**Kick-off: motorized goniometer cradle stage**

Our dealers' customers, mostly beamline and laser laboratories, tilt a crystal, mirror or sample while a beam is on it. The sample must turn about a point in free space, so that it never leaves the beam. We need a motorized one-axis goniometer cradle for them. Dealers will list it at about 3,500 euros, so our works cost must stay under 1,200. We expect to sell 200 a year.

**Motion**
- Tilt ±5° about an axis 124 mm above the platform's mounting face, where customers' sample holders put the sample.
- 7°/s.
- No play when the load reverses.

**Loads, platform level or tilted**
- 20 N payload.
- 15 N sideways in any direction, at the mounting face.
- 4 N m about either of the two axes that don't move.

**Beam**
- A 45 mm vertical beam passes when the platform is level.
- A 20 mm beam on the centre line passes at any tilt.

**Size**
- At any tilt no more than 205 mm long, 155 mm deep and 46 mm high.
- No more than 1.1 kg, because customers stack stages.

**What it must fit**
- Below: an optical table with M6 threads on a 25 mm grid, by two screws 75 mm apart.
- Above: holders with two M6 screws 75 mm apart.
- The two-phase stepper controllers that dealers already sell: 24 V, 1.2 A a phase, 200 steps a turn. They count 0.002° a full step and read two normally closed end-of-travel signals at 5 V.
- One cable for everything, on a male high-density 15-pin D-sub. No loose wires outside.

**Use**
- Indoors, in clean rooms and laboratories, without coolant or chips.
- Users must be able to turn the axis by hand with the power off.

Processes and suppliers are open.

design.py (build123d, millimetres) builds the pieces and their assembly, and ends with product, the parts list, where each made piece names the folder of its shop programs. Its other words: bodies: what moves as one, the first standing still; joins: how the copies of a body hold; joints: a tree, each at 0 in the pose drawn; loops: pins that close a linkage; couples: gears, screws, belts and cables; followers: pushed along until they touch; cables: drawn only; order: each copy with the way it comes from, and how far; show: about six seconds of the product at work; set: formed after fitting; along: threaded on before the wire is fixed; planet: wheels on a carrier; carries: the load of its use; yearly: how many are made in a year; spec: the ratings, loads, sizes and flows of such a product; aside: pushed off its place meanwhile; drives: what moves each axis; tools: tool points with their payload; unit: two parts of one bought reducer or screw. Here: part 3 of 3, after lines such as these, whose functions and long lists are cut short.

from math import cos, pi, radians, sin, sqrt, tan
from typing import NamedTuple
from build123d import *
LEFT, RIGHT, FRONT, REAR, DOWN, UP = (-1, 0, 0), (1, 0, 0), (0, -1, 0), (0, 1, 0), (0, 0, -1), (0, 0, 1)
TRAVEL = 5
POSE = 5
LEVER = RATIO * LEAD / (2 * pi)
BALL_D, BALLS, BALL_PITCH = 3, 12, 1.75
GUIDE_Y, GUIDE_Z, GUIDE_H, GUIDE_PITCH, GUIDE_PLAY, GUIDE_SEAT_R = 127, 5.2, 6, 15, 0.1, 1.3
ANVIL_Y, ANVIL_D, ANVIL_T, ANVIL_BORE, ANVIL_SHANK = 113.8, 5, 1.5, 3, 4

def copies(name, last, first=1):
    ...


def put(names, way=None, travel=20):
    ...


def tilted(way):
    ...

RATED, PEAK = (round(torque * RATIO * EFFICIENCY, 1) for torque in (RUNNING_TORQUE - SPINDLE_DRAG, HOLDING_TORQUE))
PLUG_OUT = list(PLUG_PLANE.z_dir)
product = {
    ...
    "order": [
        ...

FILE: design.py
        # Until the front wall is on, the base stands in a fixture with its front up: each staked row lies in its groove, and the platform on the rear row.
        {"group": "rear row", "steps": [put(copies("Ball", 2 * BALLS, BALLS + 1)), put("Cage-2", FRONT)]},
        put("@rear row", FRONT, 100),
        {"group": "platform", "steps": [
            put("Platform-1"), put("Arc rail-1", FRONT, 25), put(copies("Rail screw", 2), FRONT, 30), put("Arc rail-2", REAR), put(copies("Rail screw", 4, 3), REAR, 25),
            put("Side strip-1", tilted(LEFT)), put(copies("Strip screw", 3), tilted(LEFT)), put("Side strip-2", tilted(RIGHT)), put(copies("Strip screw", 6, 4), tilted(RIGHT)),
            put(copies("Arm dowel", 2), REAR)]},
        put("@platform", FRONT, 120),
        {"group": "front row", "steps": [put(copies("Ball", BALLS)), put("Cage-1", FRONT)]},
        put("@front row", FRONT, 25),
        {"group": "front wall", "steps": [put("Front wall-1"), put(copies("Rail pin", 2), REAR), put("Front rail-1", REAR)]},
        put("@front wall", FRONT, 25),
        put(copies("Wall screw", 3), FRONT, 25),
        put(copies("Preload screw", 3), FRONT),  # set with the platform level
        put("Rail clamp screw-1", LEFT),
        put("Rail clamp screw-2", RIGHT),
        put(["Front cap-1", "Rear cap left-1"], LEFT),
        put(["End cap screw-1", "End cap screw-3"], LEFT),
        put(["Front cap-2", "Rear cap right-1"], RIGHT),
        put(["End cap screw-2", "End cap screw-4"], RIGHT),
        put("Cable duct-1", RIGHT),
        put("Duct screw-1", RIGHT),
        {"group": "drive arm", "steps": [
            put("Drive arm-1"), put("Drive pin-1", REAR), put(["Roller inner ring-1", "Roller outer ring-1"], REAR), put("Shim-1", REAR),
            put(["Counter roller inner ring-1", "Counter roller outer ring-1"], REAR), put("Roller clip-1", tilted(LEFT), 50),
            put(copies("Switch cam", 2), tilted(DOWN)), put(copies("Cam screw", 2), tilted(DOWN))]},
        put("@drive arm", REAR, 35),
        put(copies("Arm screw", 2), REAR, 40),
        put(["Guide rail-1", "Guide block-1"], UP, 40),
        put(copies("Guide rail screw", 4, 3), UP, 40),
        {**put(copies("Guide rail screw", 2), UP, 40), "aside": {"Guide block-1": [GUIDE_PITCH, 0, 0]}},
        {"group": "carrier", "steps": [put("Carrier-1"), {"put": ["Anvil-1"], "path": [[-ANVIL_SHANK - 1, 0, 0], [0, -15, 0]]}]},
        put("@carrier", REAR, 30),
        put(copies("Carrier screw", 2), UP, 30),
        put("Plunger-1", LEFT, 45),
        put("Plunger screw-1", LEFT, 40),
        {"group": "drive", "steps": [
            put("Bearing block-1"), put(["Thrust inner ring-1", "Thrust outer ring-1"], RIGHT), put(["Thrust inner ring-2", "Thrust outer ring-2"], RIGHT),
            put("Retainer-1", RIGHT), put("Motor housing-1", RIGHT), put(copies("Housing screw", 2), LEFT, 25), put(copies("Retainer screw", 2), RIGHT, 50),
            put(["Plug shell-1", "Plug insert-1"], PLUG_OUT), put(copies("Jack post", 2), PLUG_OUT)]},
        put("Cable sleeve-1", REAR, 30),  # with the limit lead, which hangs out of the housing's port
        put("@drive", REAR, 60),
        put(copies("Block dowel", 4, 3), DOWN),
        put(copies("Block screw", 8, 5), DOWN),
        put("Tie screw-1", RIGHT, 60),
        {"group": "screw", "steps": [put(["Ball screw-1", "Ball nut-1"]), put(["Bearing inner ring-1", "Bearing outer ring-1"], LEFT)]},
        put("@screw", LEFT, 125),
        put("Spacer-1", RIGHT, 60),
        put("Lock nut-1", RIGHT, 50),
        put("End block-1", LEFT),
        put(copies("Block dowel", 2), DOWN),
        put(copies("Block screw", 4), DOWN),
        put("Nut screw-1", UP),
        put("Coupling-1", RIGHT, 35),
        put(["Motor-1", "Rotor-1"], RIGHT),
        put(copies("Motor screw", 4), RIGHT, 45),
        put(copies("Coupling screw", 2), UP),
        put("Knob-1", RIGHT),
        put("Knob screw-1", UP),
        {"group": "limit board", "steps": [
            put("Limit board-1"), put(["Limit switch-1", "Switch lever-1"], UP), put(["Limit switch-2", "Switch lever-2"], UP), put(["Board socket-1", "Board plug-1"], UP)]},  # the plug goes in after soldering
        put("@limit board", DOWN),
        put(copies("Board screw", 2), DOWN),
        put(["Motor socket-1", "Motor plug-1"], DOWN),  # mated outside, on the slack of their leads
        put(["Switch lid-1", "Wiring lid-1"], DOWN),
        put(copies("Lid screw", 4), DOWN),
        put("Cover-1", REAR, 30),
        put(copies("Cover screw", 4), REAR),
    ],
    "show": [
        {"move": {"tilt": -TRAVEL - POSE}, "seconds": 2.2},
        {"move": {"tilt": -POSE}, "seconds": 1.3},
        {"move": {"tilt": -POSE - 1}, "seconds": 0.8},
        {"move": {"tilt": 0}, "seconds": 1.7},
    ],
    "spec": {
        "grams": 900,
        "volts": 24,
        "work": [{"drive": "feed", "by": "motor", "out": "tilt", "travel": 2 * TRAVEL, "newtons": 750, "rated": round(1000 * RATED / LEVER)}],
        "loads": [{"on": "Platform-1", "newtons": 15, "way": way} for way in (REAR, LEFT, RIGHT)],
        "mates": [["Base-1", "holes 75"], ["Platform-1", "M6"]],
    },
}
